A small workshop builds field machines to order for fruit growers and agricultural research stations. Its customers want an unmanned orchard cart that carries picked fruit in crates from the rows to the track. One person in sight drives it by radio. Rows are narrow and headlands short, so it must turn on the spot and also move sideways, without tearing the grass. It works in rain, mud and long grass. It must stop and stay stopped if power, radio or control fails. With a flat battery, people must still be able to push or tow it. The battery has to come out without dismantling the load rack.

Customers use vented crates with a 460 x 350 mm base that stack at 250 mm, and they have 48 V chargers. About 20 carts a year are expected, each for a single customer, so there is little money for tooling.

| Need | Target or limit |
|---|---|
| Payload | 200 kg, in up to eight crates, two high |
| Speed | 1.5 m/s |
| Supply | 48 V battery |
| Own mass | 300 kg at most |
| Length and width, whichever way it moves | 2.0 m at most |
| Height of the load floor | 850 mm at most |
| Clearance under the chassis, loaded | 250 mm at least |
| Load on any wheel, level ground, payload spread | 900 N at most |
| Slope, fully loaded | climb 12° continuously; stand on 20° without power |
| Ridges and hollows that a wheel must follow | 30 mm, empty or loaded |
| Working time, half of it driving | 4 h |
| Weather | IP54 for the electrics |
| Parts and labour, each cart | 20,000 euros at most |

---

**1. What the ground and the load ask for**

I allow 250 kg for the cart, so the loaded weight is 450 kg x 9.81 = 4,415 N. Climbing 12° takes 918 N, and rolling on grass at 5% takes another 216 N. A wheel that slides sideways at a friction of 0.6 under 800 N gives 480 N at the ground. I size the modules for that, with a factor of three for blows.

**2. Six wheels, all steered**

Four wheels would save two modules of 27 kg each, but still put 396 x 9.81 / 4 = 971 N on each wheel. That breaks the 900 N limit. Six carry 736 N on average, and the far pair about 50 N more, because the middle pair stands 100 mm toward the near end.

Skid steering would be cheaper, but it scrubs the grass and can't move sideways. So every wheel is steered and driven, and rolls round one centre, to within about 1°, when the cart turns on the spot. How much a standing tyre scuffs wet turf while it steers is to be tested. The six modules share one mechanism; only floor, hood, sign and floor seal differ between end and side. This keeps the cost down, as twenty carts give 120 of most pieces.

**3. Load floor above, battery below**

The rack is 1,150 x 926 mm, of 30 mm square tube. Its inside, 1,090 x 866 mm, takes four crates in a layer. The top rail, at 1,160 mm, crosses the upper crates, which start at 983 mm.

The battery hangs between the chassis rings, in a box whose floor is at 372 mm. The middle floor bar lifts out with its strips and leaves 418 mm between its neighbours for the 220 mm wide battery.

The chassis is two rings of 40 x 40 x 2.5 mm tube, tied by six towers. Posts 80 mm high lift the rack to 700 mm. On the beams themselves it would sit at 620 mm, and the side hoods, which rise to about 660 mm under its edge at full bump, would hit it. With 50 mm posts the hoods' caps would pass only about 7 mm from the rack's lower edge, and could crush fingers on the rail; 80 mm leaves about 30 mm.

**4. Wheels that follow the ground**

Parallel links would keep the wheels upright but need twice the pivots. I use one swing arm, which leans the wheel 4° as set. From there it swings 10° down and 7° up, or 68 and 51 mm at the wheel.

A low pivot keeps side grip from locking the arm. At full droop the wheel is 367 mm out from the pivot and 413 mm below it at the ground, so locking needs a friction of 367/413 = 0.89. As set, it needs 405/345 = 1.17.

The coil spring, 7 mm wire on 55 mm outside, gives about 8 N/mm at the wheel. In the last 11 mm of droop it is loose, and the wheel follows by its own weight; that opens a gap of 7 mm at the spring, whose 9 mm guides keep it on its seats.

**5. Driving and holding each wheel**

- **Need:** 1,134 N x 0.165 m / 6 = 31 N m at each wheel.
- **Drive:** a bought 4 N m motor and a 9.92:1 stepped planetary set give 35 N m after losses, and 50 N m peak. At 860 rpm the 330 mm tyre runs at 1.5 m/s.
- **Layout:** an outboard motor with a chain would leave the chain in the mud. The motor sits inside the rim.
- **Brake:** 6 N m, applied by a spring, becomes 59 N m at the wheel. Six hold 6 x 59 / 0.165 = 2,145 N; a 20° slope pulls 1,510 N.
- **Axle:** 42CrMo4, 15 mm at the outer bearing. There 874 N x 43.5 mm gives 115 MPa, and the nut's clamp adds about 80 MPa.
- **Reaction:** a torque arm of wear steel carries 59 N m to a screw 45 mm from the axle, so 1.3 kN.

The rim is turned from 6061. A casting pattern wouldn't pay at 120 a year. Its second flange is a loose ring, so a tyre comes off with the motor still closed.

**6. Steering without twisting the wheel's lead**

Turning a standing tyre takes about 0.6 x 800 N x 50 mm = 24 N m. A 0.64 N m servo through 30:1 and a 3:1 spur pair gives about 50 N m rated and 90 N m peak.

A drive in line with the kingpin would be simpler but would block its bore. Standing 80 mm to one side, it leaves the 22 mm bore free for a slip ring.

Two 6007 bearings sit 151 mm apart. Side grip loads the upper one with 480 x 409 / 151 = 1,300 N. The kingpin sees 196 N m at the lower one, about 55 MPa.

The housing's head is tied to the arm's back wall by a 10 mm deck and a fitted shim, so the floor plate doesn't carry that moment alone.

**7. A fork that drops its wheel**

The outer leg is two 15 x 20 x 2 mm tubes with a slotted plate between them. The inner leg is a folded 72 x 50 x 4 mm channel, which also shelters the lead. Both slots open downward. The faces stand 168 mm apart around a 134 mm tyre.

**8. Stopping, power and cables**

- A 48 V, 40 Ah battery feeds a 100 A fuse, an isolator, two contactors in series and a 20 A fuse for each module.
- Two stop buttons and the radio's stop act in two channels on a safety relay. It opens the contactors and drops the brakes. A watchdog relay does the same if the controller hangs, and without power the springs close the brakes. That the receiver opens its stop contacts when the signal is lost, and how soon, isn't shown yet; it must be confirmed with its maker and tested.
- The brakes also have their own switch, so they stay shut at a start until the drives hold.
- 24 V on an outside socket opens the brakes for pushing; a tow eye is welded to the lower far beam.
- A charged 24 V, 5 Ah pack is to travel with the cart; pack, button and holder aren't in the model yet and must be added. Its button, on a 3 m lead, opens the brakes only while it is held; with a plain switch a loaded cart could run away on a slope. Six brakes of 10 W draw 2.5 A, so it lasts 2 h.
- One plugged cable runs to each module, with slack for the swing. The wheel's lead is plugged at axle and kingpin.

**9. How the pieces are made**

Nothing needs a mould or die of its own, which serves the cost limit.

- **Frame, rack, arms, forks:** S235 tube, channel, bar and plate, mostly sawn or laser cut, folded where needed, welded and powder coated.
- **Belly box, hoods:** 5052 sheet, laser cut, folded and TIG welded, to save mass.
- **Rims, covers, housings, stator carriers:** turned 6061, with related seats cut in one chucking.
- **Kingpins, axles:** turned from 42CrMo4 bar at about 30 HRC, so there is no later heat treatment to distort them.
- **Steering gears:** C45, hobbed, with hardened teeth.
- **Caps:** PA12, sintered from powder.
- **Bought:** motors, gear sets, brakes, servos, encoders, slip rings, drivers, dampers, tyres, bearings and battery.

**10. Assembly and service**

1. Weld and coat the frames. Ream pivot tubes after welding.
2. Fit the belly box and its electrics.
3. Build each motor on its axle, then close rim and cover and add the tyre.
4. Fit bearings, kingpin, driver and steering drive to the arm; shim the deck.
5. Add fork, wheel and hood. Hang the module by its pivot bolt, then fit the coil-over and harness.
6. Bolt on the rack, lower the battery through the hatch, slide the lid in and close the hatch.
7. Set the spring collars so that the wheels of the empty cart stand about 35 mm above full droop.

For service, a wheel drops out once its nuts, torque arm and plug are off.

**11. Check against the brief**

The model that follows doesn't have the bumpers and other changes called for below; they hold up its release.

| Target | Verdict |
|---|---|
| 200 kg, eight crates | Met by size, but missed by the deck strips in a blow. A stack of two crates, 520 N, at the rack's end rests on two strips, and the outer one takes 66%; 190 N on a 194 mm span gives 102 MPa. A threefold blow gives 307 MPa, over the 235 MPa yield of S235. The strips must be 4 mm thick instead of 3, which brings it to 173 MPa. A stack hardly gets heavier, as a crate of 40 litres holds about 25 kg of fruit |
| 1.5 m/s | Met by rating, but usable only where the driver sees the ground ahead; where the crates block the view, the bumpers allow well below 1 m/s |
| 48 V | Met |
| 300 kg | Met on estimate: the first budget was 226 kg with four empty crates, but the pieces add up to about 249 kg, and 7 m of bumper at a guessed 3 kg/m will add about 20 kg. To be weighed |
| 2.0 m | Met: 1.74 m as set, 1.78 m with opposite wheels at full bump, which leaves 0.11 m a side for bumpers |
| Load floor 850 mm | Met: 733 mm as set, about 770 mm empty |
| Clearance 250 mm | Met: about 320 mm as set, 274 mm at full bump |
| 900 N a wheel | To be tested on scales: with the bumpers the far pair carries 470 x 9.81 / 6 + 50 = about 820 N, which is close for a guessed mass |
| Climb 12°, stand on 20° | Standing met by torque, 2,145 against 1,580 N with the bumpers. Climbing then takes 33 of 35 N m on firm grass, which is too close to call before a test; a rolling resistance of 8% instead of 5% would take 36 N m, more than the drive's rating, so a motor of more than 4 N m has to be chosen before release, and soft ground is to be tested too. Grip on wet grass to be tested |
| 30 mm ridges and hollows | Met by travel: from the empty cart to the loaded far pair a wheel rises (327 + 50) / 8 = 47 mm. Of the 119 mm travel 72 mm stays free, so about 35 mm each way once the collars are set. Springs of 5 N/mm would take 75 mm and leave only about 22 mm each way |
| 4 h | To be tested; 1.9 kWh at an estimated 330 W gives over 5 h |
| IP54 | To be tested |
| 20,000 euros | Not costed: the parts and labour of one cart still have to be priced and added up; shared modules, bought drives and pieces without tooling serve it |

The weak spots are my own trades. The payload uses a third of the wheels' travel, which leaves only about 5 mm more than a ridge or hollow needs. The bump rubber is short for that and softens only the last 14 mm at the wheel, so a hard blow reaches the damper's stop sooner; this is to be tested. In a threefold blow, down and sideways at once, the outer wheel bearing, a 6202, carries about 3.7 kN, which is all of its static rating; the rim needs room for a larger one, such as a 6302 with 5.4 kN. With a flat battery, pushing depends on the charge of the 24 V pack, and the wheels stay steered as they were; turning them by hand is to be tested. There is no obstacle sensing, so the driver must keep the cart in sight. Bumpers with contact strips all round must open both stop channels, or someone hidden by the crates could be run over. That protection is missed so far, and how to carry the strips outside the swinging wheels has to be worked out. There is room for only 0.11 m of bumper, and from 1.5 m/s the brakes need at least 0.25 m, so where the crates block the driver's view the cart must stay well below 1 m/s; how far below has to be worked out.

design.py (build123d, millimetres) builds the pieces and their assembly, and ends with product, the parts list, where each made piece names the folder of its shop programs. Its other words: bodies: what moves as one, the first standing still; joins: how the copies of a body hold; joints: a tree, each at 0 in the pose drawn; stops: copies that meet at the end of a range; loops: pins that close a linkage; couples: gears, screws, belts and cables; rolls: how it runs on the floor; springs: their two ends; cables: drawn only; order: each copy with the way it comes from, and how far; show: about six seconds of the product at work; along: threaded on before the wire is fixed; carries: the load of its use; yearly: how many are made in a year; spec: the ratings, loads, sizes and flows of such a product; drives: what moves each axis; tools: tool points with their payload; unit: two parts of one bought reducer or screw. Part 1 of 4:

FILE: design.py
"""Orchard transfer platform: a crate rack on six sprung, steered and driven wheel modules."""
import math

from build123d import *


# Rack
RACK_L, RACK_TUBE, RACK_WALL, TUBE_R = 1150, 30, 1.5, 3
RACK_Z, RACK_H = 700, 460  # high enough to keep fingers on the rail clear of the side hoods' caps
UPRIGHTS_X, UPRIGHTS_Y = 6, 5
RACK_PITCH = (RACK_L - RACK_TUBE) / (UPRIGHTS_X - 1)
RACK_W = RACK_PITCH * (UPRIGHTS_Y - 1) + RACK_TUBE
UPRIGHT_L, FLOOR_BAR_L, FLOOR_BAR_WALL, FLOOR_BAR_R = RACK_H - 2 * RACK_TUBE, RACK_L - 2 * RACK_TUBE, 2, 4
VENT_D, VENT_AT, RAIL_VENT_X = 4, 20, 75  # weld vents
STRIP_W, STRIP_T, STRIP_L, STRIP_XS = 30, 3, RACK_PITCH + 4, (-380, -190, 0, 190, 380)
HATCH_PLAY = 2  # the middle floor bar and its strips lift out, over the battery
HATCH_BAR_L, HATCH_STRIP_L = FLOOR_BAR_L - 2 * HATCH_PLAY, 2 * RACK_PITCH - HATCH_PLAY
RACK_BOLT, RACK_HEAD_HOLE = 8, 14.5
DRAIN_D, DRAIN_X = 6, FLOOR_BAR_L / 2 - 15  # under each end of the floor bars
STOP_PLATE_L, STOP_PLATE_H, STOP_Z, STOP_SCREW_PITCH = RACK_PITCH + 16, 70, 1070, 48
CRATE_L, CRATE_W, CRATE_PITCH, CRATE_FOOT, CRATE_RIB, CRATE_WALL = 460, 350, 250, 6, 8, 3
CRATE_XS, CRATE_Y, CRATE_MESH, CRATE_VENT = (-172, 305), -245, 14, 8

# Chassis: two rings of tube, tied by the six towers; the arms hang under the lower ring
RING, BEAM, BEAM_WALL, BEAM_R = 320, 40, 2.5, 5
LOWER_Z, UPPER_Z = 392, 600
BEAM_X = RING - BEAM / 2
NEAR_X, MIDDLE_Y, FAR_X = 270, -100, 440
SIDE_BEAM_L, FAR_BEAM_L = 2 * (RING - BEAM), 2 * (FAR_X + BEAM)
POST_D, POST_H, POST_THREAD, POST_RUN_OUT = 25, RACK_Z - UPPER_Z - BEAM / 2, 16, 6
SPACER_D, SPACER_BORE, SPACER_L, SPACER_HOLE = 14, 9, 45, 14.25
PLATE, THIN_PLATE = 4, 3
PIVOT_LUG_T, PIVOT_LUG_IN, PIVOT_LUG_NOSE, BEAM_OVERHANG = 8, 100, 12, 115
NEAR_PIVOT_BEAM_L, FAR_PIVOT_BEAM_L = 2 * (NEAR_X + BEAM_OVERHANG), 2 * (FAR_X + BEAM_OVERHANG)
TOW_EYE_W, TOW_EYE_OUT, TOW_EYE_HOLE = 56, 30, 30

# Swing arm, in the module's frame: origin at the wheel's centre, z up the kingpin, y toward the chassis
TYRE_R, TYRE_W, TREAD_DEPTH, TREAD_BLOCKS = 165, 134, 5, 44
LEAN, DROOP, BUMP = 4, 10, 7  # 68 down and 51 up at the wheel
PIVOT_Y, PIVOT_Z, PIVOT_OUT = 391, 208, -BEAM / 2  # the pivot is lower than the arm is long, so that side grip can't lock it
PIVOT_HEIGHT = TYRE_R + PIVOT_Z * math.cos(math.radians(LEAN)) - PIVOT_Y * math.sin(math.radians(LEAN))
ARM_IN, ARM_EYE_R, ARM_TOP, ARM_NOSE, ARM_ROOT_Z, ARM_KNEE_Y, PIVOT_HOLE = 90, 19, 400, -12, 350, 350, 12.5
ARM_OUT = ARM_IN + PLATE
SLEEVE_D, SLEEVE_BORE, SLEEVE_END, BUSH_BORE, BUSH_D, BUSH_L, BUSH_FLANGE = 19.95, 13, PIVOT_LUG_IN + PIVOT_LUG_T + 1.5, 20, 23, 20, 1.5
PIVOT_TUBE_D, PIVOT_TUBE_BORE, PIVOT_TUBE_L = 30, 22, 2 * (PIVOT_LUG_IN - BUSH_FLANGE - 0.5)
EYE_W, EYE_GAP, EYE_HOLE, LUG_R = 24, 24.5, 8.3, 15  # standard coil-over eyes for M8
LUG_Y, LUG_Z, TOWER_EYE_OUT, TOWER_EYE_Z = 155, 330, 20, 592
RIB_TOP, RIB_DEPTH, RIB_END = LUG_Z - LUG_R, 36, 20
SPRING_D, SPRING_WIRE, SPRING_COILS, SPRING_FITTED, SPRING_FREE = 55, 7, 8.5, 145, 178  # loose by 7 at full droop, where its guides still hold it
DAMPER_D, DAMPER_L, PISTON_Z, PISTON_L, ROD_D, SEAT_D, SEAT_BACK, COLLAR_T = 34, 135, 58, 8, 10, 58, 30, 10
SPRING_GUIDE_D, SPRING_GUIDE_L, BUMP_RUBBER_D, BUMP_RUBBER_L = 40, 9, 32, 21
FLOOR_Z, WEEP_AT, WEEP_HOLE = 236, (-78, 118), 5
FLOOR_TOP = FLOOR_Z + PLATE
TAB_W, TAB_TOP = 24, 262
SOCKET_X, SOCKET_Z, SOCKET_HOLE, M16_HOLE, M12_HOLE = 70, 262, 20.5, 16.5, 12.5

# Hoods: their returns lap the arm, on a foam seal
HOOD_Z, HOOD_TOP, HOOD_T, HOOD_R, TOP_T, BACK_Y, LAP_Y = 234, 454, 1.5, 4, 2, 130, 150
FOAM_T, GASKET_GAP, WALL_SEAL_Y, WALL_SEAL_W, FLOOR_SEAL_W = 3, 2, 137, 12, 15
WALL_TOP, LAP_X = HOOD_TOP - GASKET_GAP, ARM_OUT + GASKET_GAP + HOOD_T
PROW_Y, PROW_X, PROW_ANGLE = -78, 195, 30
END_HALF = [(128, -115), (140, -95), (140, 80), (LAP_X, BACK_Y), (LAP_X, LAP_Y)]
END_HOOD = [(-x, y) for x, y in END_HALF[::-1]] + END_HALF
PROW_SLOPE = math.tan(math.radians(PROW_ANGLE))
SIDE_HALF = [(PROW_X, PROW_Y + PROW_X * PROW_SLOPE), (PROW_X, BACK_Y), (LAP_X, BACK_Y), (LAP_X, LAP_Y)]
SIDE_HOOD = [(-x, y) for x, y in SIDE_HALF[::-1]] + [(0, PROW_Y)] + SIDE_HALF
END_TABS = [(0, END_HALF[0][1], 0), *[(s * END_HALF[1][0], -70, s * 90) for s in (1, -1)]]  # x, y and facing of each screw
SIDE_TABS = [tab for s in (1, -1) for tab in ((s * 140, PROW_Y + 140 * PROW_SLOPE, s * PROW_ANGLE), (s * PROW_X, 75, s * 90))]
HOOD_SCREW_Z, HOOD_HOLE, END_SIGN_W, SIDE_SIGN_W, SIGN_H, SIGN_T, SIGN_Z = 251, 5, 250, 216, 196, 1, 356
CAP_D, CAP_FLANGE_D, CAP_FLANGE_T, CAP_H, CAP_WALL, CAP_PCD = 108, 128, 5, 19, 3, 118
CAP_BORE, CAP_SEAL_D = CAP_D - 2 * CAP_WALL, 111
WEB_DROP, WEB_RUN = FLOOR_Z + PLATE / 2 - PIVOT_Z, PIVOT_Y - LAP_Y  # the arm's web slopes from the floor to the pivot tube
ARM_WEB_L, ARM_WEB_RIM = round(math.hypot(WEB_DROP, WEB_RUN) - PIVOT_TUBE_D / 2 - 0.3, 1), 16

KING_D, KING_BORE, KING_LAND, KING_FLANGE_D, KING_FLANGE_T, KING_PCD, KING_TOP = 35, 22, 42, 80, 18, 60, 448
KING_BEARING, KING_SPACER_BORE, KING_FLOAT, CORE_PLUG, CORE_GRIP = (35, 62, 14), 36, 0.3, (25, 6), 0.1  # 6007; DIN 443
HOUSING_D, HOUSING_PILOT, HOUSING_WAIST, HOUSING_BORE, HOUSING_PCD, HOUSING_FOOT = 98, 70, 66, 56, 85, 14
HOUSING_Z, LOWER_BEARING_Z, DECK_Z, DECK_T = 228, 237, 394, 10
DECK_TOP, HOUSING_TOP = DECK_Z + DECK_T, DECK_Z + 8
KING_SPACER_L = HOUSING_TOP - LOWER_BEARING_Z - 2 * KING_BEARING[2]
DECK_HALF, DECK_TIE_XS, DECK_TAB_X, DECK_THREAD, TIE_THREAD, TIE_HOLE, SHIM_T = 52, (-38, 0, 38), -88, 12, 14, 7, 2
DECK_BACK, TIE_Z, TIE_WASHER_T = BACK_Y - PLATE - SHIM_T, DECK_Z + DECK_T / 2, 1.2
MODULE, GEAR_TEETH, PINION_TEETH, BACKLASH = 2, 60, 20, 0.15
CENTRES = MODULE * (GEAR_TEETH + PINION_TEETH) / 2
GEAR_Z, GEAR_W, GEAR_HUB, GEAR_HOLES, GEAR_HOLE_D, GEAR_HOLE_PCD = 411, 16, 52, 6, 23, 80
PINION_Z, PINION_W, PINION_HUB, PINION_FOOT = 410, 20, 26, 399
REDUCER_PILOT, REDUCER_PCD, REDUCER_SHAFT = 40, 52, 14  # face of a size 60 planetary reducer
KING_KEY, KING_KEY_Z, KING_KEY_SINK, KING_KEYWAY = (8, 7, 22), 414, 4, KING_D / 2 + 3.3  # DIN 6885
PINION_KEY_W, PINION_KEYWAY = 5, REDUCER_SHAFT / 2 + 2.3  # DIN 6885
STOP_R, DECK_PIN, GEAR_PIN, CROWN_PIN, STEER_LIMIT = 52, 8, 6, 6, 150
ENCODER_Z, ENCODER_H, ENCODER_D, ENCODER_BORE, ENCODER_FLAT, ENCODER_HUB, ENCODER_EARS = 440, 10, 62, 30, 13.5, 36, 70
BRACKET_T, BRACKET_W, BRACKET_X, BRACKET_END, BRACKET_HOLE = 3, 48, -66, 41, 38
BRACKET_SCREWS = [(-80, -12), (-80, 12)]
SLIP_RING_L, SLIP_RING_FLATS, SLIP_RING_HEAD, SLIP_RING_EXIT = 90, 10, 16, 461
STAY_T, STAY_W, STAY_PLAY, STAY_SCREWS = 3, 24, 0.15, [(-24, -7), (-24, 7)]
DRIVER_T, DRIVER_Y, DRIVER_L, DRIVER_Z, DRIVER_H = 35, 66, 105, 355, 90
DRIVER_HOLES = [(DRIVER_Y + y, DRIVER_Z + z) for y in (-40, 40) for z in (-33, 33)]

# Fork
CROWN_Z, CROWN_W, CROWN_H, GUSSET_R = 208, 80, 30, 22
OUTER_Y, INNER_Y, LEG_DEPTH, FORK_END = -80, 88, 50, -22
BAR_W, BAR_T, BAR_WALL, DROPOUT_T, DROPOUT_TOP = 15, 20, 2, 6, 20
FORK_W, FORK_TOP = CROWN_W - 2 * PLATE, CROWN_Z - PLATE
LEAD_Z, LEAD_FLAT, LEAD_NOTCH_Y, LEAD_NOTCH_W = CROWN_Z + KING_FLANGE_T / 2, KING_FLANGE_D / 2 - 1.5, 111, 12
LEAD_THREAD, LEAD_THREAD_L, LEAD_BORE, LEAD_SOCKET_H, LEAD_PLUG_D, LEAD_PLUG_L = 12, 10, 11, 10, 16, 32  # M12 x 1 sockets in kingpin and axle
TORQUE_ARM_L, TORQUE_ARM_T, TORQUE_ARM_R, AXLE_PLAY = 45, 6, 18, 0.2

# Wheel, along its axle: z from the tyre's middle toward the thick fork leg
AXLE_THREAD, AXLE_FLATS, AXLE_FLATS_END, AXLE_OUT, LEG_THREAD, LEG_FLATS, AXLE_IN, AXLE_COLLAR = 14, 11, OUTER_Y + 2, -106, 20, 17, 111, 30
OUTER_BEARING, INNER_BEARING, ROTOR_BEARING = (15, 35, 11), (25, 47, 12), (20, 32, 7)  # 6202, 6005 and 6804, all 2RS with C3 play
OUTER_BEARING_Z, INNER_BEARING_Z, ROTOR_Z0, ROTOR_Z1, WAVE_T = -45, 66, 7, 31, 1.5
LEG_FLATS_END, LEG_SLEEVE_Z = INNER_Y - 2, INNER_BEARING_Z + INNER_BEARING[2] + 0.5  # the sleeve leaves the cover's bearing free to float
CLIP_Z, CLIP_T, CLIP_GROOVE_D, CLIP_GROOVE_W = OUTER_BEARING_Z + OUTER_BEARING[2], 1.5, 37, 1.6  # DIN 472
HUB_SEAL, COVER_SEAL, BRAKE_SEAL = (20, 30, 7), (28, 38, 7), (60, 78, 7)
BEAD_R, BEAD_Z, BEAD_GRIP, FLANGE_R, FLANGE_T, WELL_R, RIM_END = 76, 45, 1.6, 83, 4, 70, 55  # 6 inch rim
RIM_BORE_R, DISH_Z, DISH_T, DISH_R, DISH_FILLET, LEDGE_DEPTH, LEDGE_W, BOSS_R, BOSS_Z = 66.5, -32, 5, 54, 4, 4, 4, 24, -54
LOCK_RING, LOCK_RING_Z, LOCK_GROOVE_W, SIDE_RING_T = (149, 159, 1.5), BEAD_Z + FLANGE_T, 1.6, 6
LOCK_GROOVE_Z = LOCK_RING_Z + LOCK_RING[2] - LOCK_GROOVE_W
COVER_PCD, COVER_SCREWS, COVER_THREAD, COVER_R, COVER_PILOT_Z, COVER_END = 141, 6, 10, BEAD_R - 0.5, RIM_END - 5, 86
O_RING, GROOVE_D, GROOVE_W, GROOVE_Z = (130, 1.5), 130.6, 2, RIM_END - 2.5
VALVE_R, VALVE_ANGLE, VALVE_THREAD, VALVE_RUN_OUT, VALVE_PASSAGE, VALVE_DEPTH, VALVE_LIFT = 58, 45, 8, 3, 3, 22, 0.1
SUN_TEETH, PLANET_TEETH, STEP_TEETH, RING_TEETH = 30, 48, 15, 93  # module 1; the stepped planets give 9.92:1
GEARS_Z, RING_W, SUN_Z, SUN_W, CARRIER_Z, RING_D, RING_FLANGE_T, RING_PCD, RING_THREAD = -16, 10, -5, 8, -17, 130, 5, 118, 9
ROTOR_D, ROTOR_WEB_Z, ROTOR_WEB, ROTOR_END, ROTOR_PILOT, ROTOR_PCD, MAGNETS = 130, 8, 3, 46, 38, 48, 20
ROTOR_FLANGE_D, ROTOR_FLANGE_T, ROTOR_HUB_D, ROTOR_FLATS, ROTOR_FLATS_Z = BRAKE_SEAL[0], 8, 40, 37, 21
STATOR_BORE, STATOR_Z, CUP_Z, WEB_Z, WEB_T, COLLAR_Z, BRAKE_PCD, STATOR_PIN, STATOR_PIN_R = 84, 18, 12, 42, 6, 50, 62, 3, 44
STATOR_PIN_ANGLE, WEB_R, STATOR_GRIP = 280, STATOR_BORE / 2 + 5, 0.05  # the pin lies under a tooth; the carrier still grips the axle at 120 degrees C
ROTOR_SPACER_D, ROTOR_FLOAT = 22, 0.15
CARRIER_KEY, CARRIER_KEY_SINK, CARRIER_KEY_Z = (5, 5, 16), 3, -25.5  # DIN 6885
STATOR_KEY, STATOR_KEY_SINK, STATOR_KEY_Z, STATOR_KEYWAY = (6, 6, 14), 3.5, 42.5, INNER_BEARING[0] / 2 + 2.8  # DIN 6885
LEAD_SLOT_Z, LEAD_SLOT_L, LEAD_SLOT_W, LEAD_BORE_END = 58.5, 16, 9, 55.5
HALL_R0, HALL_R1, HALL_SPAN, HALL_SCREWS = 26, 62, 100, [(-16, 31), (16, 31)]
BRAKE_LEAD_AT, BRAKE_LEAD_HOLE = (-26, -4), 6
HALL_LINK_RS, PHASE_ANGLES, PHASE_HOLE = (49.5, 55), (66, 58, 50), 1.75  # where the lead is soldered
BOARD_T, BOARD_HOLE, PRESS, SEAT_GRIP, ALLOY_GRIP, BOND_GAP, LEAD_IN = 1.6, 3.2, 0.02, 0.01, 0.0007, 0.02, 0.5
DECK_PIN_HOLE, GEAR_PIN_HOLE, CROWN_PIN_HOLE, STATOR_PIN_HOLE = (d - PRESS for d in (DECK_PIN, GEAR_PIN, CROWN_PIN, STATOR_PIN))
CROWN_PIN_SLIP = CROWN_PIN + 0.05

# Belly box
BOX_L, BOX_W, BOX_Z, BOX_TOP, BOX_T, BOX_LIP = 2 * (RING - SPACER_L), 500, 372, 540, 3, 26
BOX_LIP_L, LID_T, LID_SKIRT, LID_PLAY = BOX_W - 1.5 * BOX_T, 1.5, 14, 1
GASKET_HOLE, SEAL_WASHER_T = 9.5, 1
LID_Z, END_LIP_X = BOX_TOP + GASKET_GAP, BOX_L / 2 - BOX_T - BOX_LIP / 2
BOX_BOLT_YS, EARTH_AT = (-150, 150), (55, 435)
LID_SCREWS, END_LIP_YS = [(x, s * (BOX_W / 2 + 14)) for x in range(-250, 251, 100) for s in (1, -1)], (-130, 0, 130)
END_LID_SCREWS = [(s * END_LIP_X, y) for s in (1, -1) for y in END_LIP_YS]
BATTERY, BATTERY_Y = (420, 220, 150), -90
BATTERY_SCREWS = [(x, BATTERY_Y + y) for x in (-190, 190) for y in (-90, 90)]
POWER_BOARD, POWER_BOARD_AT, POWER_SOCKET_X, POWER_SOCKET_YS, POWER_INLET_X = (240, 100), (0, 85), 92, (-30, 0, 30), 18
POWER_BUS_AT, POWER_CHOPPER_AT, CONTROL_BOARD, CONTROL_BOARD_AT = (-22, 40), (50, 20), (100, 80), (-190, 195)
CONTROL_SOCKETS = {"supply": (22, 32), "stop": (30, 12), "coil": (38, -8), "bus": (20, -31), "radio": (-15, -12), "release": (-33, -27)}
PEG_D, PEG_OFFSET, PEG_PITCH = 3, 3.175, 21.74  # Mega-Fit header, 2 x 3
POWER_HOLES = [(x, y) for x in (-114, 0, 114) for y in (-44, 44)]
CONTROL_HOLES = [(x, y) for x in (-45, 45) for y in (-35, 35)]
STANDOFF_H, STANDOFF_HOLE, STANDOFF_THREAD = 12, 4.2, 6.5
FLOOR_UNITS = {"Main fuse": (80, [(180, 188)]), "Contactor": (66, [(95, 185), (25, 185)]), "Converter fuse": (56, [(140, 185)]), "Converter": (60, [(-70, 195)]),
               "Charge fuse": (56, [(140, 75)]), "Safety relay": (86, [(-180, 90)])}  # screw pitch, and x and y of each
WALL_UNITS = {"Isolator": (110, 490, 50, 36), "Charge socket": (235, 505, 40, 24), "Receiver": (-70, 490, 44, 12)}  # x, z, screw pitch, hole
NEAR_SOCKET, MIDDLE_SOCKET, FAR_SOCKET = (238, 495), (-35, 470), (115, 470)
CHOPPER_SOCKET_AT, STOP_SOCKET_AT, RELEASE_SOCKET_AT, BREATHER_AT = (POWER_CHOPPER_AT[0], 510), (-160, 500), (-223, 500), (-192, 455)
CHOPPER, CHOPPER_SCREW_XS = (400, 70, 60), (-150, 150)  # on the upper far beam

TAP_DRILL = {3: 2.5, 4: 3.3, 5: 4.2, 6: 5, 8: 6.8, 10: 8.5}
CLEARANCE = {3: 3.4, 4: 4.5, 5: 5.5, 6: 6.6, 8: 9, 10: 11}
CLINCH_HOLE = {4: 5.4, 5: 6.4, 6: 8.75}
DRILL_POINT = 0.3
UP, DOWN = (Align.CENTER, Align.CENTER, Align.MIN), (Align.CENTER, Align.CENTER, Align.MAX)


# Sketches, cutters and places that several pieces share
def around(pcd, count, start=0):
    return [(pcd / 2 * math.cos(a), pcd / 2 * math.sin(a)) for a in (math.radians(start + 360 * k / count) for k in range(count))]


def facing(point, way):
    return Plane(origin=point, z_dir=way).location


def outline(points, plane=Plane.XY, corner=fillet):
    """A face through the points; a third number rounds or chamfers that corner."""
    area = sum(a[0] * b[1] - a[1] * b[0] for a, b in zip(points, [*points[1:], points[0]]))
    with BuildSketch(plane) as sketch:
        Polygon(*[p[:2] for p in (points if area > 0 else points[::-1])], align=None)
        for u, v, size in (p for p in points if len(p) == 3):
            corner(sketch.vertices().sort_by_distance((u, v, 0))[0], size)
    return sketch.sketch


def half_section(*points):
    """The (r, z) section of a round piece; a third number chamfers that corner."""
    return outline(points, Plane.XZ, chamfer)


def inset(points, by):
    """An open run of lines, moved to its left."""
    normals = [Vector(a[1] - b[1], b[0] - a[0]).normalized() for a, b in zip(points, points[1:])]
    pairs = zip([normals[0], *normals], [*normals, normals[-1]])
    return [tuple(Vector(*p) + (m + n) * (by / (1 + m.dot(n))))[:2] for p, (m, n) in zip(points, pairs)]


def bent(points, thickness, radius, plane=Plane.XY):
    """The section of bent sheet that lies to the left of the points."""
    other = inset(points, thickness)
    left = [(b[0] - a[0]) * (c[1] - b[1]) > (b[1] - a[1]) * (c[0] - b[0]) for a, b, c in zip(points, points[1:], points[2:])]
    near = [(*p, radius + thickness * turn) for p, turn in zip(points[1:], left)]
    far = [(*p, radius + thickness * (not turn)) for p, turn in zip(other[1:], left)]
    return outline([points[0], *near, points[-1], other[-1], *far[::-1], other[0]], plane)


def box_section(width, height, wall, radius, plane=Plane.YZ):
    with BuildSketch(plane) as sketch:
        RectangleRounded(width, height, radius)
        RectangleRounded(width - 2 * wall, height - 2 * wall, radius - wall, mode=Mode.SUBTRACT)
    return sketch.sketch


def tapped(d, depth, more=4):
    """A blind thread from the origin down, with its drilled run-out."""
    core = TAP_DRILL[d] / 2
    with BuildPart() as hole:
        revolve(half_section((0, 0), (d / 2, 0), (d / 2, -depth), (core, -depth), (core, -depth - more), (0, -depth - more - 2 * core * DRILL_POINT)))
    return hole.part


def housing_seat(bearing):
    """The radius of a P7 seat in light alloy, which still grips the outer ring at 75 degrees C."""
    return (bearing[1] - round(ALLOY_GRIP * bearing[1], 3)) / 2


def slip_seat(bearing):
    """The radius of a g6 seat, for an inner ring that slides on."""
    return (bearing[0] - SEAT_GRIP) / 2


def keyway(key, bottom, z):
    """A round-ended key seat along z, open toward +y."""
    with BuildPart() as seat:
        with BuildSketch(Plane.XZ.offset(-bottom)):
            with Locations((0, z)):
                SlotOverall(key[2], key[0], rotation=90)
        extrude(amount=-20)
    return seat.part


def teeth(count, z):
    """Involute teeth of 20 degrees, one on +x."""
    pitch_r, pressure = MODULE * count / 2, math.radians(20)
    base_r, root_r, tip_r = pitch_r * math.cos(pressure), pitch_r - 1.25 * MODULE, pitch_r + MODULE
    involute = lambda angle: math.tan(angle) - angle
    half = lambda r: (math.pi * MODULE / 2 - BACKLASH / 2) / (2 * pitch_r) + involute(pressure) - involute(math.acos(min(base_r / r, 1)))
    at = lambda r, angle: (r * math.cos(angle), r * math.sin(angle), z)
    foot_r, step = root_r + 0.35 * MODULE, 2 * math.pi / count
    radii = [foot_r + (tip_r - foot_r) * k / 5 for k in range(6)]
    edges = []
    for middle in (k * step for k in range(count)):
        edges += [Edge.make_spline([at(r, middle + side * half(r)) for r in radii]) for side in (-1, 1)]
        edges.append(Edge.make_line(at(tip_r, middle - half(tip_r)), at(tip_r, middle + half(tip_r))))
        edges.append(Edge.make_three_point_arc(at(foot_r, middle + half(foot_r)), at(root_r, middle + step / 2), at(foot_r, middle + step - half(foot_r))))
    return Face(Wire(edges))


# Rack
def rack_rail(length):
    """Mitred at both ends; its outer face is +y."""
    with BuildPart() as rail:
        extrude(box_section(RACK_TUBE, RACK_TUBE, RACK_WALL, TUBE_R), length / 2, both=True)
        for s in (1, -1):
            split(bisect_by=Plane((s * (length - RACK_TUBE) / 2, 0, 0), z_dir=(s, -1, 0)), keep=Keep.BOTTOM)
        with Locations((RAIL_VENT_X, 0, -RACK_TUBE / 2)):
            Hole(VENT_D / 2, 2 * RACK_WALL)
    return rail.part


def make_long_rail():
    return rack_rail(RACK_L)


def make_short_rail():
    return rack_rail(RACK_W)


def make_upright():
    with BuildPart() as upright:
        extrude(box_section(RACK_TUBE, RACK_TUBE, RACK_WALL, TUBE_R, Plane.XY), UPRIGHT_L)
        with Locations(facing((0, RACK_TUBE / 2, VENT_AT), (0, 1, 0))):
            Hole(VENT_D / 2, 2 * RACK_WALL)
    return upright.part


def floor_tube(length):
    with BuildPart() as bar:
        extrude(box_section(RACK_TUBE, RACK_TUBE, FLOOR_BAR_WALL, FLOOR_BAR_R), length / 2, both=True)
        with Locations((-BEAM_X, 0, RACK_TUBE / 2), (BEAM_X, 0, RACK_TUBE / 2)):
            CounterBoreHole(CLEARANCE[RACK_BOLT] / 2, RACK_HEAD_HOLE / 2, RACK_TUBE / 2)
    return bar.part


def make_floor_bar():
    """Welded shut at both ends: the rain that enters over the screws leaves by two holes underneath."""
    with BuildPart() as bar:
        add(floor_tube(FLOOR_BAR_L))
        with Locations(*[facing((x, 0, -RACK_TUBE / 2), (0, 0, -1)) for x in (-DRAIN_X, DRAIN_X)]):
            Hole(DRAIN_D / 2, 2 * FLOOR_BAR_WALL)
    return bar.part


def make_hatch_bar():
    """Screwed to two posts; with its strips it lifts out, and the battery passes."""
    return floor_tube(HATCH_BAR_L)


def flat_bar(length):
    with BuildPart() as strip:
        Box(length, STRIP_W, STRIP_T)
    return strip.part


def make_deck_strip():
    return flat_bar(STRIP_L)


def make_hatch_strip():
    return flat_bar(HATCH_STRIP_L)


def make_stop_plate():
    with BuildPart() as plate:
        with BuildSketch():
            RectangleRounded(STOP_PLATE_L, STOP_PLATE_H, 5)
            with GridLocations(STOP_SCREW_PITCH, 0, 2, 1):
                Circle(CLEARANCE[4] / 2, mode=Mode.SUBTRACT)
        extrude(amount=THIN_PLATE)
    return plate.part


# Chassis
def beam(length):
    with BuildPart() as tube:
        extrude(box_section(BEAM, BEAM, BEAM_WALL, BEAM_R), length / 2, both=True)
    return tube.part


def make_near_beam():
    return beam(2 * RING)


def make_far_beam():
    """Carries the brake chopper."""
    with BuildPart() as tube:
        add(beam(FAR_BEAM_L))
        with Locations(*[facing((x, 0, 0), (0, 1, 0)) for x in CHOPPER_SCREW_XS]):
            Hole(SPACER_HOLE / 2)
    return tube.part


def make_near_pivot_beam():
    return beam(NEAR_PIVOT_BEAM_L)


def make_far_pivot_beam():
    return beam(FAR_PIVOT_BEAM_L)


def make_side_beam():
    with BuildPart() as tube:
        add(beam(SIDE_BEAM_L))
        with Locations((0, 0, -BEAM / 2)):
            Hole(VENT_D / 2, 2 * BEAM_WALL)
    return tube.part


def make_box_beam():
    """A side beam that carries the belly box."""
    with BuildPart() as tube:
        add(make_side_beam())
        with Locations(*[facing((x, 0, 0), (0, 1, 0)) for x in BOX_BOLT_YS]):
            Hole(SPACER_HOLE / 2)
    return tube.part


def make_box_spacer():
    """Takes the bolt's clamp through the beam. It is slid up to the belly box or the chopper, then welded."""
    return make_ring(SPACER_BORE, SPACER_D, SPACER_L)


def make_rack_post():
    with BuildPart() as post:
        revolve(half_section((0, 0), (POST_D / 2, 0, 0.5), (POST_D / 2, POST_H, 0.5), (0, POST_H)))
        with Locations((0, 0, POST_H)):
            add(tapped(RACK_BOLT, POST_THREAD, POST_RUN_OUT), mode=Mode.SUBTRACT)
    return post.part


def make_tower_plate():
    """Ties the two rings and carries the damper's eye; x runs outward from the beams' outer faces, y is the height over the ground."""
    low, high, head = LOWER_Z + BEAM / 2, UPPER_Z - BEAM / 2, TOWER_EYE_OUT + LUG_R
    with BuildPart() as plate:
        with BuildSketch():
            add(outline([(0, low - 30), (12, low - 30, 5), (12, high - 30, 30), (head, high + 4, 10), (head, high + 32, 12), (0, high + 32), (0, high), (5 - BEAM, high),
                         (-18, high - 45, 30), (-18, low + 45, 30), (5 - BEAM, low), (0, low)]))
            with Locations((TOWER_EYE_OUT, TOWER_EYE_Z)):
                Circle(EYE_HOLE / 2, mode=Mode.SUBTRACT)
        extrude(amount=PLATE)
    return plate.part


def beam_lug(hole):
    """Welded under the lower beam and up its outer face; x and y as for the tower plate."""
    under, foot, top = LOWER_Z - BEAM / 2, PIVOT_HEIGHT - BEAM / 2, LOWER_Z + BEAM / 2 - BEAM_R
    with BuildPart() as lug:
        with BuildSketch():
            add(outline([(-BEAM, under), (-BEAM, foot, 18), (PIVOT_LUG_NOSE, foot, 30), (PIVOT_LUG_NOSE, under), (PIVOT_LUG_T, top), (0, top), (0, under)]))
            with Locations((PIVOT_OUT, PIVOT_HEIGHT)):
                Circle(hole / 2, mode=Mode.SUBTRACT)
        extrude(amount=PIVOT_LUG_T)
    return lug.part


def make_pivot_lug():
    """The sleeve slides in through it, so the gap between the lugs needn't match the sleeve."""
    return beam_lug(BUSH_BORE)


def make_clamp_lug():
    """The pivot bolt, at 60 N m, clamps the sleeve's end against it."""
    return beam_lug(PIVOT_HOLE)


def make_tow_eye():
    with BuildPart() as eye:
        with BuildSketch():
            with Locations((0, TOW_EYE_OUT)):
                Circle(TOW_EYE_W / 2)
                Rectangle(TOW_EYE_W, TOW_EYE_OUT, align=(Align.CENTER, Align.MAX))
                Circle(TOW_EYE_HOLE / 2, mode=Mode.SUBTRACT)
        extrude(amount=PIVOT_LUG_T)
    return eye.part


def make_pivot_tube():
    """Welded through both plates of the arm, and then reamed, so that its bushes are in line."""
    end, outer, bore = PIVOT_TUBE_L / 2, PIVOT_TUBE_D / 2, BUSH_D / 2
    with BuildPart() as tube:
        revolve(half_section((outer, -end, 0.5), (outer, end, 0.5), (bore, end, LEAD_IN), (bore, -end, LEAD_IN)))
    return tube.part


def make_pivot_sleeve():
    """Stands still in the lugs; the arm's bushes turn on it."""
    r, bore = SLEEVE_D / 2, SLEEVE_BORE / 2
    with BuildPart() as sleeve:
        revolve(half_section((r, -PIVOT_LUG_IN, 0.5), (r, SLEEVE_END, 0.5), (bore, SLEEVE_END), (bore, -PIVOT_LUG_IN)))
    return sleeve.part


# Belly box
def floor_unit_screws(name):
    pitch, places = FLOOR_UNITS[name]
    return [(x, y + s * pitch / 2) for x, y in places for s in (-1, 1)]


def wall_unit_screws(name):
    x, z, pitch, _ = WALL_UNITS[name]
    return [(x - pitch / 2, z), (x + pitch / 2, z)]


STANDOFFS = [(x + at[0], y + at[1]) for at, holes in ((POWER_BOARD_AT, POWER_HOLES), (CONTROL_BOARD_AT, CONTROL_HOLES)) for x, y in holes]
CHOPPER_SOCKET, STOP_SOCKET, RELEASE_SOCKET, BREATHER = (facing((x, BOX_W / 2, z), (0, 1, 0)) for x, z in (CHOPPER_SOCKET_AT, STOP_SOCKET_AT, RELEASE_SOCKET_AT, BREATHER_AT))
MODULE_SOCKETS = [place for s in (1, -1) for place in (facing((s * NEAR_SOCKET[0], -BOX_W / 2, NEAR_SOCKET[1]), (0, -1, 0)),
                                                       *[facing((s * BOX_L / 2, *at), (s, 0, 0)) for at in (MIDDLE_SOCKET, FAR_SOCKET)])]
BOX_SOCKETS, SMALL_SOCKETS = [*MODULE_SOCKETS, CHOPPER_SOCKET], [STOP_SOCKET, RELEASE_SOCKET]
BOX_BOLTS = [facing((s * BOX_L / 2, y, LOWER_Z), (s, 0, 0)) for s in (1, -1) for y in BOX_BOLT_YS]
FLOOR_SCREWS = [facing((*at, BOX_Z), (0, 0, -1)) for name in FLOOR_UNITS for at in floor_unit_screws(name)]
WALL_SCREWS = [facing((x, BOX_W / 2, z), (0, 1, 0)) for name in WALL_UNITS for x, z in wall_unit_screws(name)]
BATTERY_BOLTS = [facing((*at, BOX_Z), (0, 0, -1)) for at in BATTERY_SCREWS]
EARTH_STUD = facing((EARTH_AT[0], -BOX_W / 2, EARTH_AT[1]), (0, -1, 0))


def make_belly_box():
    """A folded trough with two lips for the lid; its ends are welded on all round."""
    y = BOX_W / 2
    lip = [(y + BOX_LIP, BOX_TOP - BOX_T), (y, BOX_TOP - BOX_T), (y, BOX_Z)]
    with BuildPart() as box:
        extrude(bent([(-u, v) for u, v in lip] + lip[::-1], BOX_T, BOX_T, Plane.YZ), BOX_L / 2 - BOX_T, both=True)
        holes = [(BOX_SOCKETS[::3], SOCKET_HOLE), (SMALL_SOCKETS, M16_HOLE), ([BREATHER], M12_HOLE),
                 (BATTERY_BOLTS, CLEARANCE[8]), (FLOOR_SCREWS + WALL_SCREWS, CLEARANCE[4]), ([EARTH_STUD], CLEARANCE[6]),
                 ([Pos(*at, BOX_TOP) for at in LID_SCREWS], CLINCH_HOLE[5]), ([facing((*at, BOX_Z), (0, 0, -1)) for at in STANDOFFS], STANDOFF_HOLE),
                 *[([facing((u, y, z), (0, 1, 0))], d) for u, z, _, d in WALL_UNITS.values()]]
        for places, d in holes:
            with Locations(*places):
                Cylinder(d / 2, BOX_T, align=DOWN, mode=Mode.SUBTRACT)
    return box.part


def make_box_end():
    """x is the machine's y, and y the height over the ground; its ears close the bends of the lips."""
    y, ear = BOX_W / 2, 4 * BOX_T
    half = [(y, BOX_Z, 2 * BOX_T), (y, BOX_TOP - 2 * ear), (y + ear, BOX_TOP - ear), (y + ear, BOX_TOP)]
    with BuildPart() as end:
        with BuildSketch():
            add(outline(half + [(-u, *rest) for u, *rest in half[::-1]]))
            with Locations(MIDDLE_SOCKET, FAR_SOCKET):
                Circle(SOCKET_HOLE / 2, mode=Mode.SUBTRACT)
            with Locations(*[(u, LOWER_Z) for u in BOX_BOLT_YS]):
                Circle(CLEARANCE[8] / 2, mode=Mode.SUBTRACT)
        extrude(amount=BOX_T)
    return end.part


def make_box_lip():
    """Welded inside the top of an end, flush with it: the gasket's seat."""
    with BuildPart() as lip:
        with BuildSketch():
            Rectangle(BOX_LIP, BOX_LIP_L)
            with Locations(*[(0, y) for y in END_LIP_YS]):
                Circle(CLINCH_HOLE[5] / 2, mode=Mode.SUBTRACT)
        extrude(amount=BOX_T)
    return lip.part


def make_box_lid():
    """Its skirts shed the rain past the ends; it slides out under the rack."""
    x = BOX_L / 2 + LID_PLAY + LID_T
    with BuildPart() as lid:
        extrude(bent([(x, LID_T - LID_SKIRT), (x, LID_T), (-x, LID_T), (-x, LID_T - LID_SKIRT)], LID_T, LID_T, Plane.XZ), BOX_W / 2 + BOX_LIP, both=True)
        with Locations(*LID_SCREWS, *END_LID_SCREWS):
            Hole(CLEARANCE[5] / 2)
    return lid.part


def make_lid_gasket():
    """Closed-cell foam, glued to the lips. The lid's nuts stand in its holes, and stop the lid when it is squeezed by a third."""
    with BuildPart() as gasket:
        with BuildSketch():
            Rectangle(BOX_L - 1, BOX_W + 2 * BOX_LIP)
            RectangleRounded(2 * END_LIP_X - BOX_LIP, BOX_W - 2 * BOX_T, 5, mode=Mode.SUBTRACT)
            with Locations(*LID_SCREWS, *END_LID_SCREWS):
                Circle(GASKET_HOLE / 2, mode=Mode.SUBTRACT)
        extrude(amount=FOAM_T)
    return gasket.part


def bare_board(size, holes):
    with BuildPart() as board:
        with BuildSketch():
            Rectangle(*size)
            with Locations(*holes):
                Circle(BOARD_HOLE / 2, mode=Mode.SUBTRACT)
        extrude(amount=BOARD_T)
    return board.part


def make_power_board():
    """With holes for the sockets' locating pegs."""
    with BuildPart() as board:
        add(bare_board(POWER_BOARD, POWER_HOLES))
        with Locations(*[(s * (POWER_SOCKET_X + PEG_OFFSET), y) for s in (1, -1) for y in POWER_SOCKET_YS]), GridLocations(0, PEG_PITCH, 1, 2):
            Hole(PEG_D / 2)
    return board.part


def make_control_board():
    return bare_board(CONTROL_BOARD, CONTROL_HOLES)


# Swing arm and hood
ARM_SOCKET = facing((SOCKET_X, BACK_Y, SOCKET_Z), (0, 1, 0))
TIES = [facing((x, BACK_Y, TIE_Z), (0, 1, 0)) for x in DECK_TIE_XS]


def make_arm_plate():
    """x is the module's y, and y its z. Its knee passes under the beam, and its post carries the hood's seal."""
    back, corner = PIVOT_Y + ARM_EYE_R, ARM_EYE_R - 2
    with BuildPart() as plate:
        with BuildSketch():
            add(outline([(ARM_NOSE, FLOOR_TOP), (LAP_Y, FLOOR_TOP), (LAP_Y, FLOOR_Z - 8), (ARM_KNEE_Y - 15, PIVOT_Z - 30, 80), (back, PIVOT_Z - ARM_EYE_R, corner),
                         (back, PIVOT_Z + ARM_EYE_R, corner), (ARM_KNEE_Y, PIVOT_Z + ARM_EYE_R, 60), (LAP_Y, ARM_ROOT_Z, 20), (LAP_Y, WALL_TOP), (BACK_Y - 2 * PLATE, WALL_TOP),
                         (BACK_Y - 2 * PLATE, ARM_TOP, 8), (10, ARM_TOP, 10), (ARM_NOSE, FLOOR_TOP + 25, 10)]))
            add(outline([(172, 250, 8), (272, 238, 6), (272, 250, 4), (172, 310, 8)]), mode=Mode.SUBTRACT)
            add(outline([(12, 268, 8), (100, 268, 8), (100, 305, 8), (18, 305, 8)]), mode=Mode.SUBTRACT)
            with Locations((DRIVER_Y, DRIVER_Z)):
                RectangleRounded(56, 50, 8, mode=Mode.SUBTRACT)
            with Locations(*DRIVER_HOLES):
                Circle(CLEARANCE[4] / 2, mode=Mode.SUBTRACT)
            with Locations((PIVOT_Y, PIVOT_Z)):
                Circle(PIVOT_TUBE_D / 2 + 0.1, mode=Mode.SUBTRACT)
        extrude(amount=PLATE)
    return plate.part


def make_arm_web():
    """Braces the arm's plates against a blow from the side, by its diagonal; mud falls through its windows."""
    x, y, band = ARM_IN - ARM_WEB_RIM, ARM_WEB_L / 2 - ARM_WEB_RIM, 20
    with BuildPart() as web:
        with BuildSketch():
            Rectangle(2 * ARM_IN, ARM_WEB_L)
            for s in (1, -1):
                add(outline([(s * x, s * (y - band), 8), (s * x, -s * y, 12), (-s * (x - band), -s * y, 8)]), mode=Mode.SUBTRACT)
        extrude(amount=THIN_PLATE / 2, both=True)
    return web.part


def make_back_wall():
    """Its top is folded back under the hood, and carries the seal. The ties' holes are wide, for the pull of the welds."""
    with BuildPart() as wall:
        extrude(bent([(LAP_Y, WALL_TOP), (BACK_Y - PLATE, WALL_TOP), (BACK_Y - PLATE, FLOOR_TOP)], PLATE, PLATE, Plane.YZ), ARM_IN, both=True)
        for places, d in (([ARM_SOCKET], SOCKET_HOLE), (TIES, TIE_HOLE)):
            with Locations(*places):
                Hole(d / 2)
    return wall.part


def make_wall_rib():
    """Carries the damper's thrust from the lugs to the arm's plates."""
    half = [(ARM_IN, 0), (ARM_IN, RIB_END), (EYE_GAP, RIB_DEPTH, 20)]
    with BuildPart() as rib:
        extrude(outline(half + [(-x, *rest) for x, *rest in half[::-1]]), PLATE)
    return rib.part


def make_damper_lug():
    """Its origin is the eye."""
    with BuildPart() as lug:
        with BuildSketch():
            add(outline([(BACK_Y - LUG_Y, -LUG_R), (LUG_R, -LUG_R, 4), (LUG_R, 12, 10), (BACK_Y - LUG_Y, 22)]))
            Circle(EYE_HOLE / 2, mode=Mode.SUBTRACT)
        extrude(amount=PLATE)
    return lug.part


def on_hood(tabs):
    """Places on the hood's outer face, -y outward."""
    return [Pos(x, y) * Rot(0, 0, turn) for x, y, turn in tabs]


def hood_screws(tabs):
    return [place * facing((0, 0, HOOD_SCREW_Z), (0, -1, 0)) for place in on_hood(tabs)]


def module_floor(hood, tabs):
    """The box's floor, with tabs for the hood's screws and a weep hole at its low end."""
    root = HOOD_T + 2 * PLATE + 3
    edge = inset(hood, HOOD_T + 0.5)
    with BuildPart() as floor:
        with BuildSketch(Plane.XY.offset(FLOOR_Z)):
            add(outline([edge[0], *[(*p, 5) for p in edge[1:-1]], edge[-1]]))
            Circle(HOUSING_PILOT / 2 + 0.15, mode=Mode.SUBTRACT)
            with Locations(*HOUSING_HOLES):
                Circle(CLEARANCE[6] / 2, mode=Mode.SUBTRACT)
            with Locations(WEEP_AT):
                Circle(WEEP_HOLE / 2, mode=Mode.SUBTRACT)
            with Locations(*on_hood(tabs)):
                Rectangle(TAB_W + 2 * PLATE, 2 * root, mode=Mode.SUBTRACT)
        extrude(amount=PLATE)
        for place in on_hood(tabs):
            extrude(bent([(HOOD_T, TAB_TOP), (HOOD_T, FLOOR_Z), (root, FLOOR_Z)], PLATE, PLATE, Plane(place * Plane.YZ.location)), TAB_W / 2, both=True)
        with Locations(*hood_screws(tabs)):
            Hole(2, HOOD_T + PLATE)  # M4
    return floor.part


def make_end_floor():
    return module_floor(END_HOOD, END_TABS)


def make_side_floor():
    return module_floor(SIDE_HOOD, SIDE_TABS)


def floor_seal(hood, tabs):
    """Closed-cell foam, glued round the floor's edge: it covers the notches of the tabs, and wipes the hood."""
    edge = inset(hood, HOOD_T - (FOAM_T - GASKET_GAP))
    with BuildPart() as seal:
        with BuildSketch():
            add(outline([edge[0], *[(*p, HOOD_R) for p in edge[1:-1]], edge[-1]]))
            add(outline(inset(hood[1:-1], HOOD_T + FLOOR_SEAL_W)), mode=Mode.SUBTRACT)
            for y, width in ((ARM_NOSE, 2 * ARM_OUT), (BACK_Y + HOOD_R, 2 * PROW_X)):
                with Locations((0, y)):
                    Rectangle(width, 2 * LAP_Y, align=(Align.CENTER, Align.MIN), mode=Mode.SUBTRACT)
            with Locations(*on_hood(tabs)):
                Rectangle(TAB_W, 2 * (HOOD_T + 2 * PLATE - 1), mode=Mode.SUBTRACT)
        extrude(amount=FOAM_T)
    return seal.part


def make_end_floor_seal():
    return floor_seal(END_HOOD, END_TABS)


def make_side_floor_seal():
    return floor_seal(SIDE_HOOD, SIDE_TABS)


def shroud(hood, tabs):
    with BuildPart() as wall:
        extrude(bent(hood, HOOD_T, HOOD_R, Plane.XY.offset(HOOD_Z)), HOOD_TOP - HOOD_Z)
        with Locations(*hood_screws(tabs)):
            Hole(HOOD_HOLE / 2, HOOD_T)
    return wall.part


def make_end_shroud():
    return shroud(END_HOOD, END_TABS)


def make_side_shroud():
    return shroud(SIDE_HOOD, SIDE_TABS)


def hood_top(hood):
    with BuildPart() as top:
        with BuildSketch():
            add(outline([hood[0], *[(*p, HOOD_R + HOOD_T) for p in hood[1:-1]], hood[-1]]))
            Circle(CAP_BORE / 2, mode=Mode.SUBTRACT)
            with Locations(*around(CAP_PCD, 4)):
                Circle(CLINCH_HOLE[4] / 2, mode=Mode.SUBTRACT)
        extrude(amount=TOP_T)
    return top.part


def make_end_top():
    return hood_top(END_HOOD)


def make_side_top():
    return hood_top(SIDE_HOOD)


def sign_plate(width):
    with BuildPart() as sign:
        with BuildSketch():
            RectangleRounded(width, SIGN_H, 2)
        extrude(amount=SIGN_T)
    return sign.part


def make_end_sign():
    return sign_plate(END_SIGN_W)


def make_side_sign():
    return sign_plate(SIDE_SIGN_W)

def make_cap():
    """Covers the encoder and the slip ring's head; its gasket lies in the rebate."""
    r, inner, rebate = CAP_D / 2, CAP_BORE / 2, CAP_SEAL_D / 2 + 0.3
    with BuildPart() as cap:
        revolve(outline([(inner, GASKET_GAP), (rebate, GASKET_GAP), (rebate, 0), (CAP_FLANGE_D / 2, 0), (CAP_FLANGE_D / 2, CAP_FLANGE_T, 1), (r, CAP_FLANGE_T),
                         (r, CAP_H, 6), (0, CAP_H), (0, CAP_H - CAP_WALL), (inner, CAP_H - CAP_WALL, 6 - CAP_WALL)], Plane.XZ))
        with Locations(*around(CAP_PCD, 4)):
            Hole(CLEARANCE[4] / 2)
    return cap.part


def make_cap_gasket():
    """Closed-cell foam."""
    return make_ring(CAP_BORE, CAP_SEAL_D, FOAM_T)


# Steering
HOUSING_HOLES = around(HOUSING_PCD, 6)  # the same at foot and head, so that the housing fits either way round
KING_SOCKET, CROWN_PIN_AT = facing((0, LEAD_FLAT, LEAD_Z), (0, 1, 0)), (0, -KING_PCD / 2)


def make_kingpin_housing():
    """The lower bearing stands on its shoulder and takes the thrust; the upper one is pressed in until it meets the spacer, clear of its shoulder."""
    r, pilot, seat, bore = HOUSING_D / 2, HOUSING_PILOT / 2 - 0.02, housing_seat(KING_BEARING), HOUSING_BORE / 2
    lower, upper, foot = LOWER_BEARING_Z + KING_BEARING[2], HOUSING_TOP - KING_BEARING[2] - KING_FLOAT, FLOOR_TOP + HOUSING_FOOT
    with BuildPart() as housing:
        revolve(half_section((seat, HOUSING_Z, 1), (pilot, HOUSING_Z, 1), (pilot, FLOOR_TOP), (r, FLOOR_TOP, 0.5), (r, foot), (HOUSING_WAIST / 2, foot),
                             (HOUSING_WAIST / 2, DECK_Z - 54), (r, DECK_Z - 18), (r, DECK_Z, 0.5), (pilot, DECK_Z), (pilot, HOUSING_TOP, 1),
                             (seat, HOUSING_TOP, 1), (seat, upper), (bore, upper), (bore, lower), (seat, lower)))
        with Locations(*[(*at, FLOOR_TOP) for at in HOUSING_HOLES]):
            Cylinder(3, HOUSING_FOOT, align=UP, mode=Mode.SUBTRACT)  # M6
        with Locations(*[(*at, DECK_Z) for at in HOUSING_HOLES]):
            add(tapped(5, DECK_THREAD), mode=Mode.SUBTRACT)
    return housing.part


def make_kingpin_spacer():
    """Passes the nut's clamp, 100 N m, from one inner ring to the other, and grows with the housing."""
    r, bore = KING_LAND / 2, KING_SPACER_BORE / 2
    with BuildPart() as spacer:
        revolve(half_section((bore, 0, LEAD_IN), (r, 0, 0.3), (r, KING_SPACER_L, 0.3), (bore, KING_SPACER_L, LEAD_IN)))
    return spacer.part


def make_kingpin():
    """Hollow: the slip ring sits in its top, and the wheel's lead plugs into its flange. M35 x 1.5 under the encoder's seat."""
    r, bore, flange_top, shoulder = slip_seat(KING_BEARING), KING_BORE / 2, CROWN_Z + KING_FLANGE_T, ENCODER_Z - BRACKET_T
    lower, upper, pilot = LOWER_BEARING_Z + KING_BEARING[2] + 2, HOUSING_TOP - KING_BEARING[2] - 2, KING_D / 2 - 0.05
    plug, plug_top = CORE_PLUG[0] / 2, FORK_TOP + CORE_PLUG[1]
    with BuildPart() as pin:
        revolve(half_section((bore, plug_top), (plug, plug_top), (plug, FORK_TOP, 0.5), (pilot, FORK_TOP, 0.5), (pilot, CROWN_Z), (KING_FLANGE_D / 2, CROWN_Z, 0.5),
                             (KING_FLANGE_D / 2, flange_top, 1), (KING_LAND / 2, flange_top), (KING_LAND / 2, LOWER_BEARING_Z, 0.5), (r, LOWER_BEARING_Z),
                             (r, lower), (r - 0.5, lower + 2), (r - 0.5, upper - 2), (r, upper), (r, shoulder, 1), (ENCODER_BORE / 2, shoulder),
                             (ENCODER_BORE / 2, KING_TOP, 0.5), (bore, KING_TOP, 1)))
        for places, d in ((around(KING_PCD, 4, 45), 10), ([CROWN_PIN_AT], CROWN_PIN_HOLE)):  # M10, and the dowel
            with Locations(*[(*at, CROWN_Z) for at in places]):
                Cylinder(d / 2, KING_FLANGE_T, align=UP, mode=Mode.SUBTRACT)
        add(keyway(KING_KEY, KING_D / 2 - KING_KEY_SINK, KING_KEY_Z), mode=Mode.SUBTRACT)
        for y, start, end in ((ENCODER_FLAT, shoulder, KING_TOP), (LEAD_FLAT, CROWN_Z, flange_top)):
            with Locations((0, y + 2, start)):
                Box(KING_D, 4, end - start, align=UP, mode=Mode.SUBTRACT)
        with Locations(KING_SOCKET):
            Cylinder(LEAD_THREAD / 2, LEAD_THREAD_L, align=DOWN, mode=Mode.SUBTRACT)
            Cylinder(LEAD_BORE / 2, LEAD_FLAT, align=DOWN, mode=Mode.SUBTRACT)
    return pin.part


def make_steering_gear():
    bore, nose = KING_D / 2 + 0.005, KING_LAND / 2
    with BuildPart() as gear:
        extrude(teeth(GEAR_TEETH, GEAR_Z), GEAR_W, dir=(0, 0, 1))
        revolve(half_section((0, HOUSING_TOP), (nose, HOUSING_TOP), (nose, HOUSING_TOP + 2), (GEAR_HUB / 2, HOUSING_TOP + 2, 0.5), (GEAR_HUB / 2, GEAR_Z), (0, GEAR_Z)))
        revolve(half_section((0, HOUSING_TOP), (bore + 0.5, HOUSING_TOP), (bore, HOUSING_TOP + 0.5), (bore, GEAR_Z + GEAR_W - 0.5), (bore + 0.5, GEAR_Z + GEAR_W),
                             (0, GEAR_Z + GEAR_W)), mode=Mode.SUBTRACT)
        with Locations((0, 0, GEAR_Z)):
            Box(KING_KEY[0], KING_KEYWAY, 60, align=(Align.CENTER, Align.MIN, Align.CENTER), mode=Mode.SUBTRACT)
        with Locations(*[(*at, GEAR_Z) for at in around(GEAR_HOLE_PCD, GEAR_HOLES)]):
            Hole(GEAR_HOLE_D / 2)
        with Locations((0, -STOP_R, GEAR_Z)):
            Hole(GEAR_PIN_HOLE / 2)
    return gear.part


def make_pinion():
    bore, top = REDUCER_SHAFT / 2, PINION_Z + PINION_W
    with BuildPart() as pinion:
        extrude(teeth(PINION_TEETH, PINION_Z), PINION_W, dir=(0, 0, 1))
        revolve(half_section((0, PINION_FOOT), (PINION_HUB / 2, PINION_FOOT, 0.5), (PINION_HUB / 2, PINION_Z), (0, PINION_Z)))
        revolve(half_section((0, PINION_FOOT), (bore + 0.5, PINION_FOOT), (bore, PINION_FOOT + 0.5), (bore, top), (0, top)), mode=Mode.SUBTRACT)
        with Locations((0, 0, PINION_Z)):
            Box(PINION_KEY_W, PINION_KEYWAY, 60, align=(Align.CENTER, Align.MIN, Align.CENTER), mode=Mode.SUBTRACT)
    return pinion.part


DECK_SCREWS = HOUSING_HOLES + [(x, CENTRES + y) for x, y in around(REDUCER_PCD, 4, 45)]


def make_drive_deck():
    """Sets the gears' centres, and ties the housing's head to the back wall."""
    back, front, tab = DECK_BACK, -HOUSING_D / 2 - 2, BRACKET_W / 2
    with BuildPart() as deck:
        with BuildSketch():
            add(outline([(DECK_HALF, back, 2), (-DECK_HALF, back, 2), (-DECK_HALF, tab, 8), (DECK_TAB_X, tab, 3), (DECK_TAB_X, -tab, 3), (-DECK_HALF, -tab, 6),
                         (-DECK_HALF / 2 - 6, front, 15), (DECK_HALF, front, 45)]))
            Circle(HOUSING_PILOT / 2, mode=Mode.SUBTRACT)
            for places, d in (([(0, CENTRES)], REDUCER_PILOT), (DECK_SCREWS, CLEARANCE[5]), ([(0, STOP_R)], DECK_PIN_HOLE), (BRACKET_SCREWS, 4)):
                with Locations(*places):
                    Circle(d / 2, mode=Mode.SUBTRACT)
        extrude(amount=DECK_T)
        chamfer([e for e in deck.edges().group_by(Axis.Z)[0].filter_by(GeomType.CIRCLE) if e.is_closed and e.radius > REDUCER_PILOT / 3], LEAD_IN)
        with Locations(*[facing((x, back, DECK_T / 2), (0, 1, 0)) for x in DECK_TIE_XS]):
            add(tapped(5, TIE_THREAD), mode=Mode.SUBTRACT)
    return deck.part


def make_tie_shim():
    """Slid down between deck and back wall; it is kept in several thicknesses, and the one that fills the gap is fitted."""
    with BuildPart() as shim:
        with BuildSketch():
            with Locations((0, DECK_T / 2)):
                RectangleRounded(2 * DECK_HALF, 2 * DECK_T, 2)
            with Locations(*[(x, -DECK_T / 2) for x in DECK_TIE_XS]):
                SlotCenterToCenter(DECK_T, TIE_HOLE, rotation=90, mode=Mode.SUBTRACT)
        extrude(amount=SHIM_T)
    return shim.part


def make_encoder_bracket():
    under, x = ENCODER_Z - BRACKET_T, BRACKET_X
    with BuildPart() as bracket:
        extrude(bent([(DECK_TAB_X, DECK_TOP), (x, DECK_TOP), (x, under), (BRACKET_END, under)], BRACKET_T, BRACKET_T, Plane.XZ), BRACKET_W / 2, both=True)
        for places, d in (([(0, 0)], BRACKET_HOLE), (around(ENCODER_EARS, 2), 3), (BRACKET_SCREWS, CLEARANCE[4])):
            with Locations(*[(*at, under) for at in places]):
                Hole(d / 2)
    return bracket.part


def make_ring_stay():
    """A fork on the encoder's case, which keeps the slip ring's head from turning."""
    back, tip = STAY_SCREWS[0][0] - 5, SLIP_RING_HEAD / 2
    with BuildPart() as stay:
        with BuildSketch():
            with Locations(((back + tip) / 2, 0)):
                RectangleRounded(tip - back, STAY_W, 3)
            with Locations((tip, 0)):
                RectangleRounded(2 * SLIP_RING_HEAD + 1, SLIP_RING_FLATS + STAY_PLAY, 1, mode=Mode.SUBTRACT)
            with Locations(*STAY_SCREWS):
                Circle(CLEARANCE[3] / 2, mode=Mode.SUBTRACT)
        extrude(amount=STAY_T)
    return stay.part


# Fork
def make_fork_crown():
    """A channel along x, its back on z = 0; it is fitted upside down. The dowel sets the steering's zero, and the wheel's lead lies in the notch."""
    w, inner = CROWN_W / 2, FORK_W / 2
    section = [(-w, 0), (w, 0), (w, CROWN_H), (inner, CROWN_H), (inner, PLATE), (-inner, PLATE), (-inner, CROWN_H), (-w, CROWN_H)]
    with BuildPart() as crown:
        extrude(outline(section, Plane.YZ.offset(OUTER_Y - BAR_T)), INNER_Y + LEG_DEPTH - OUTER_Y + BAR_T)
        Hole(KING_D / 2)
        with Locations(*around(KING_PCD, 4, 45)):
            Hole(CLEARANCE[10] / 2)
        with Locations(CROWN_PIN_AT[::-1]):
            Hole(CROWN_PIN_SLIP / 2)
        with BuildSketch():
            with Locations((INNER_Y + LEG_DEPTH, 0)):
                SlotOverall(2 * (INNER_Y + LEG_DEPTH - LEAD_NOTCH_Y), LEAD_NOTCH_W)
        extrude(amount=PLATE, mode=Mode.SUBTRACT)
    return crown.part
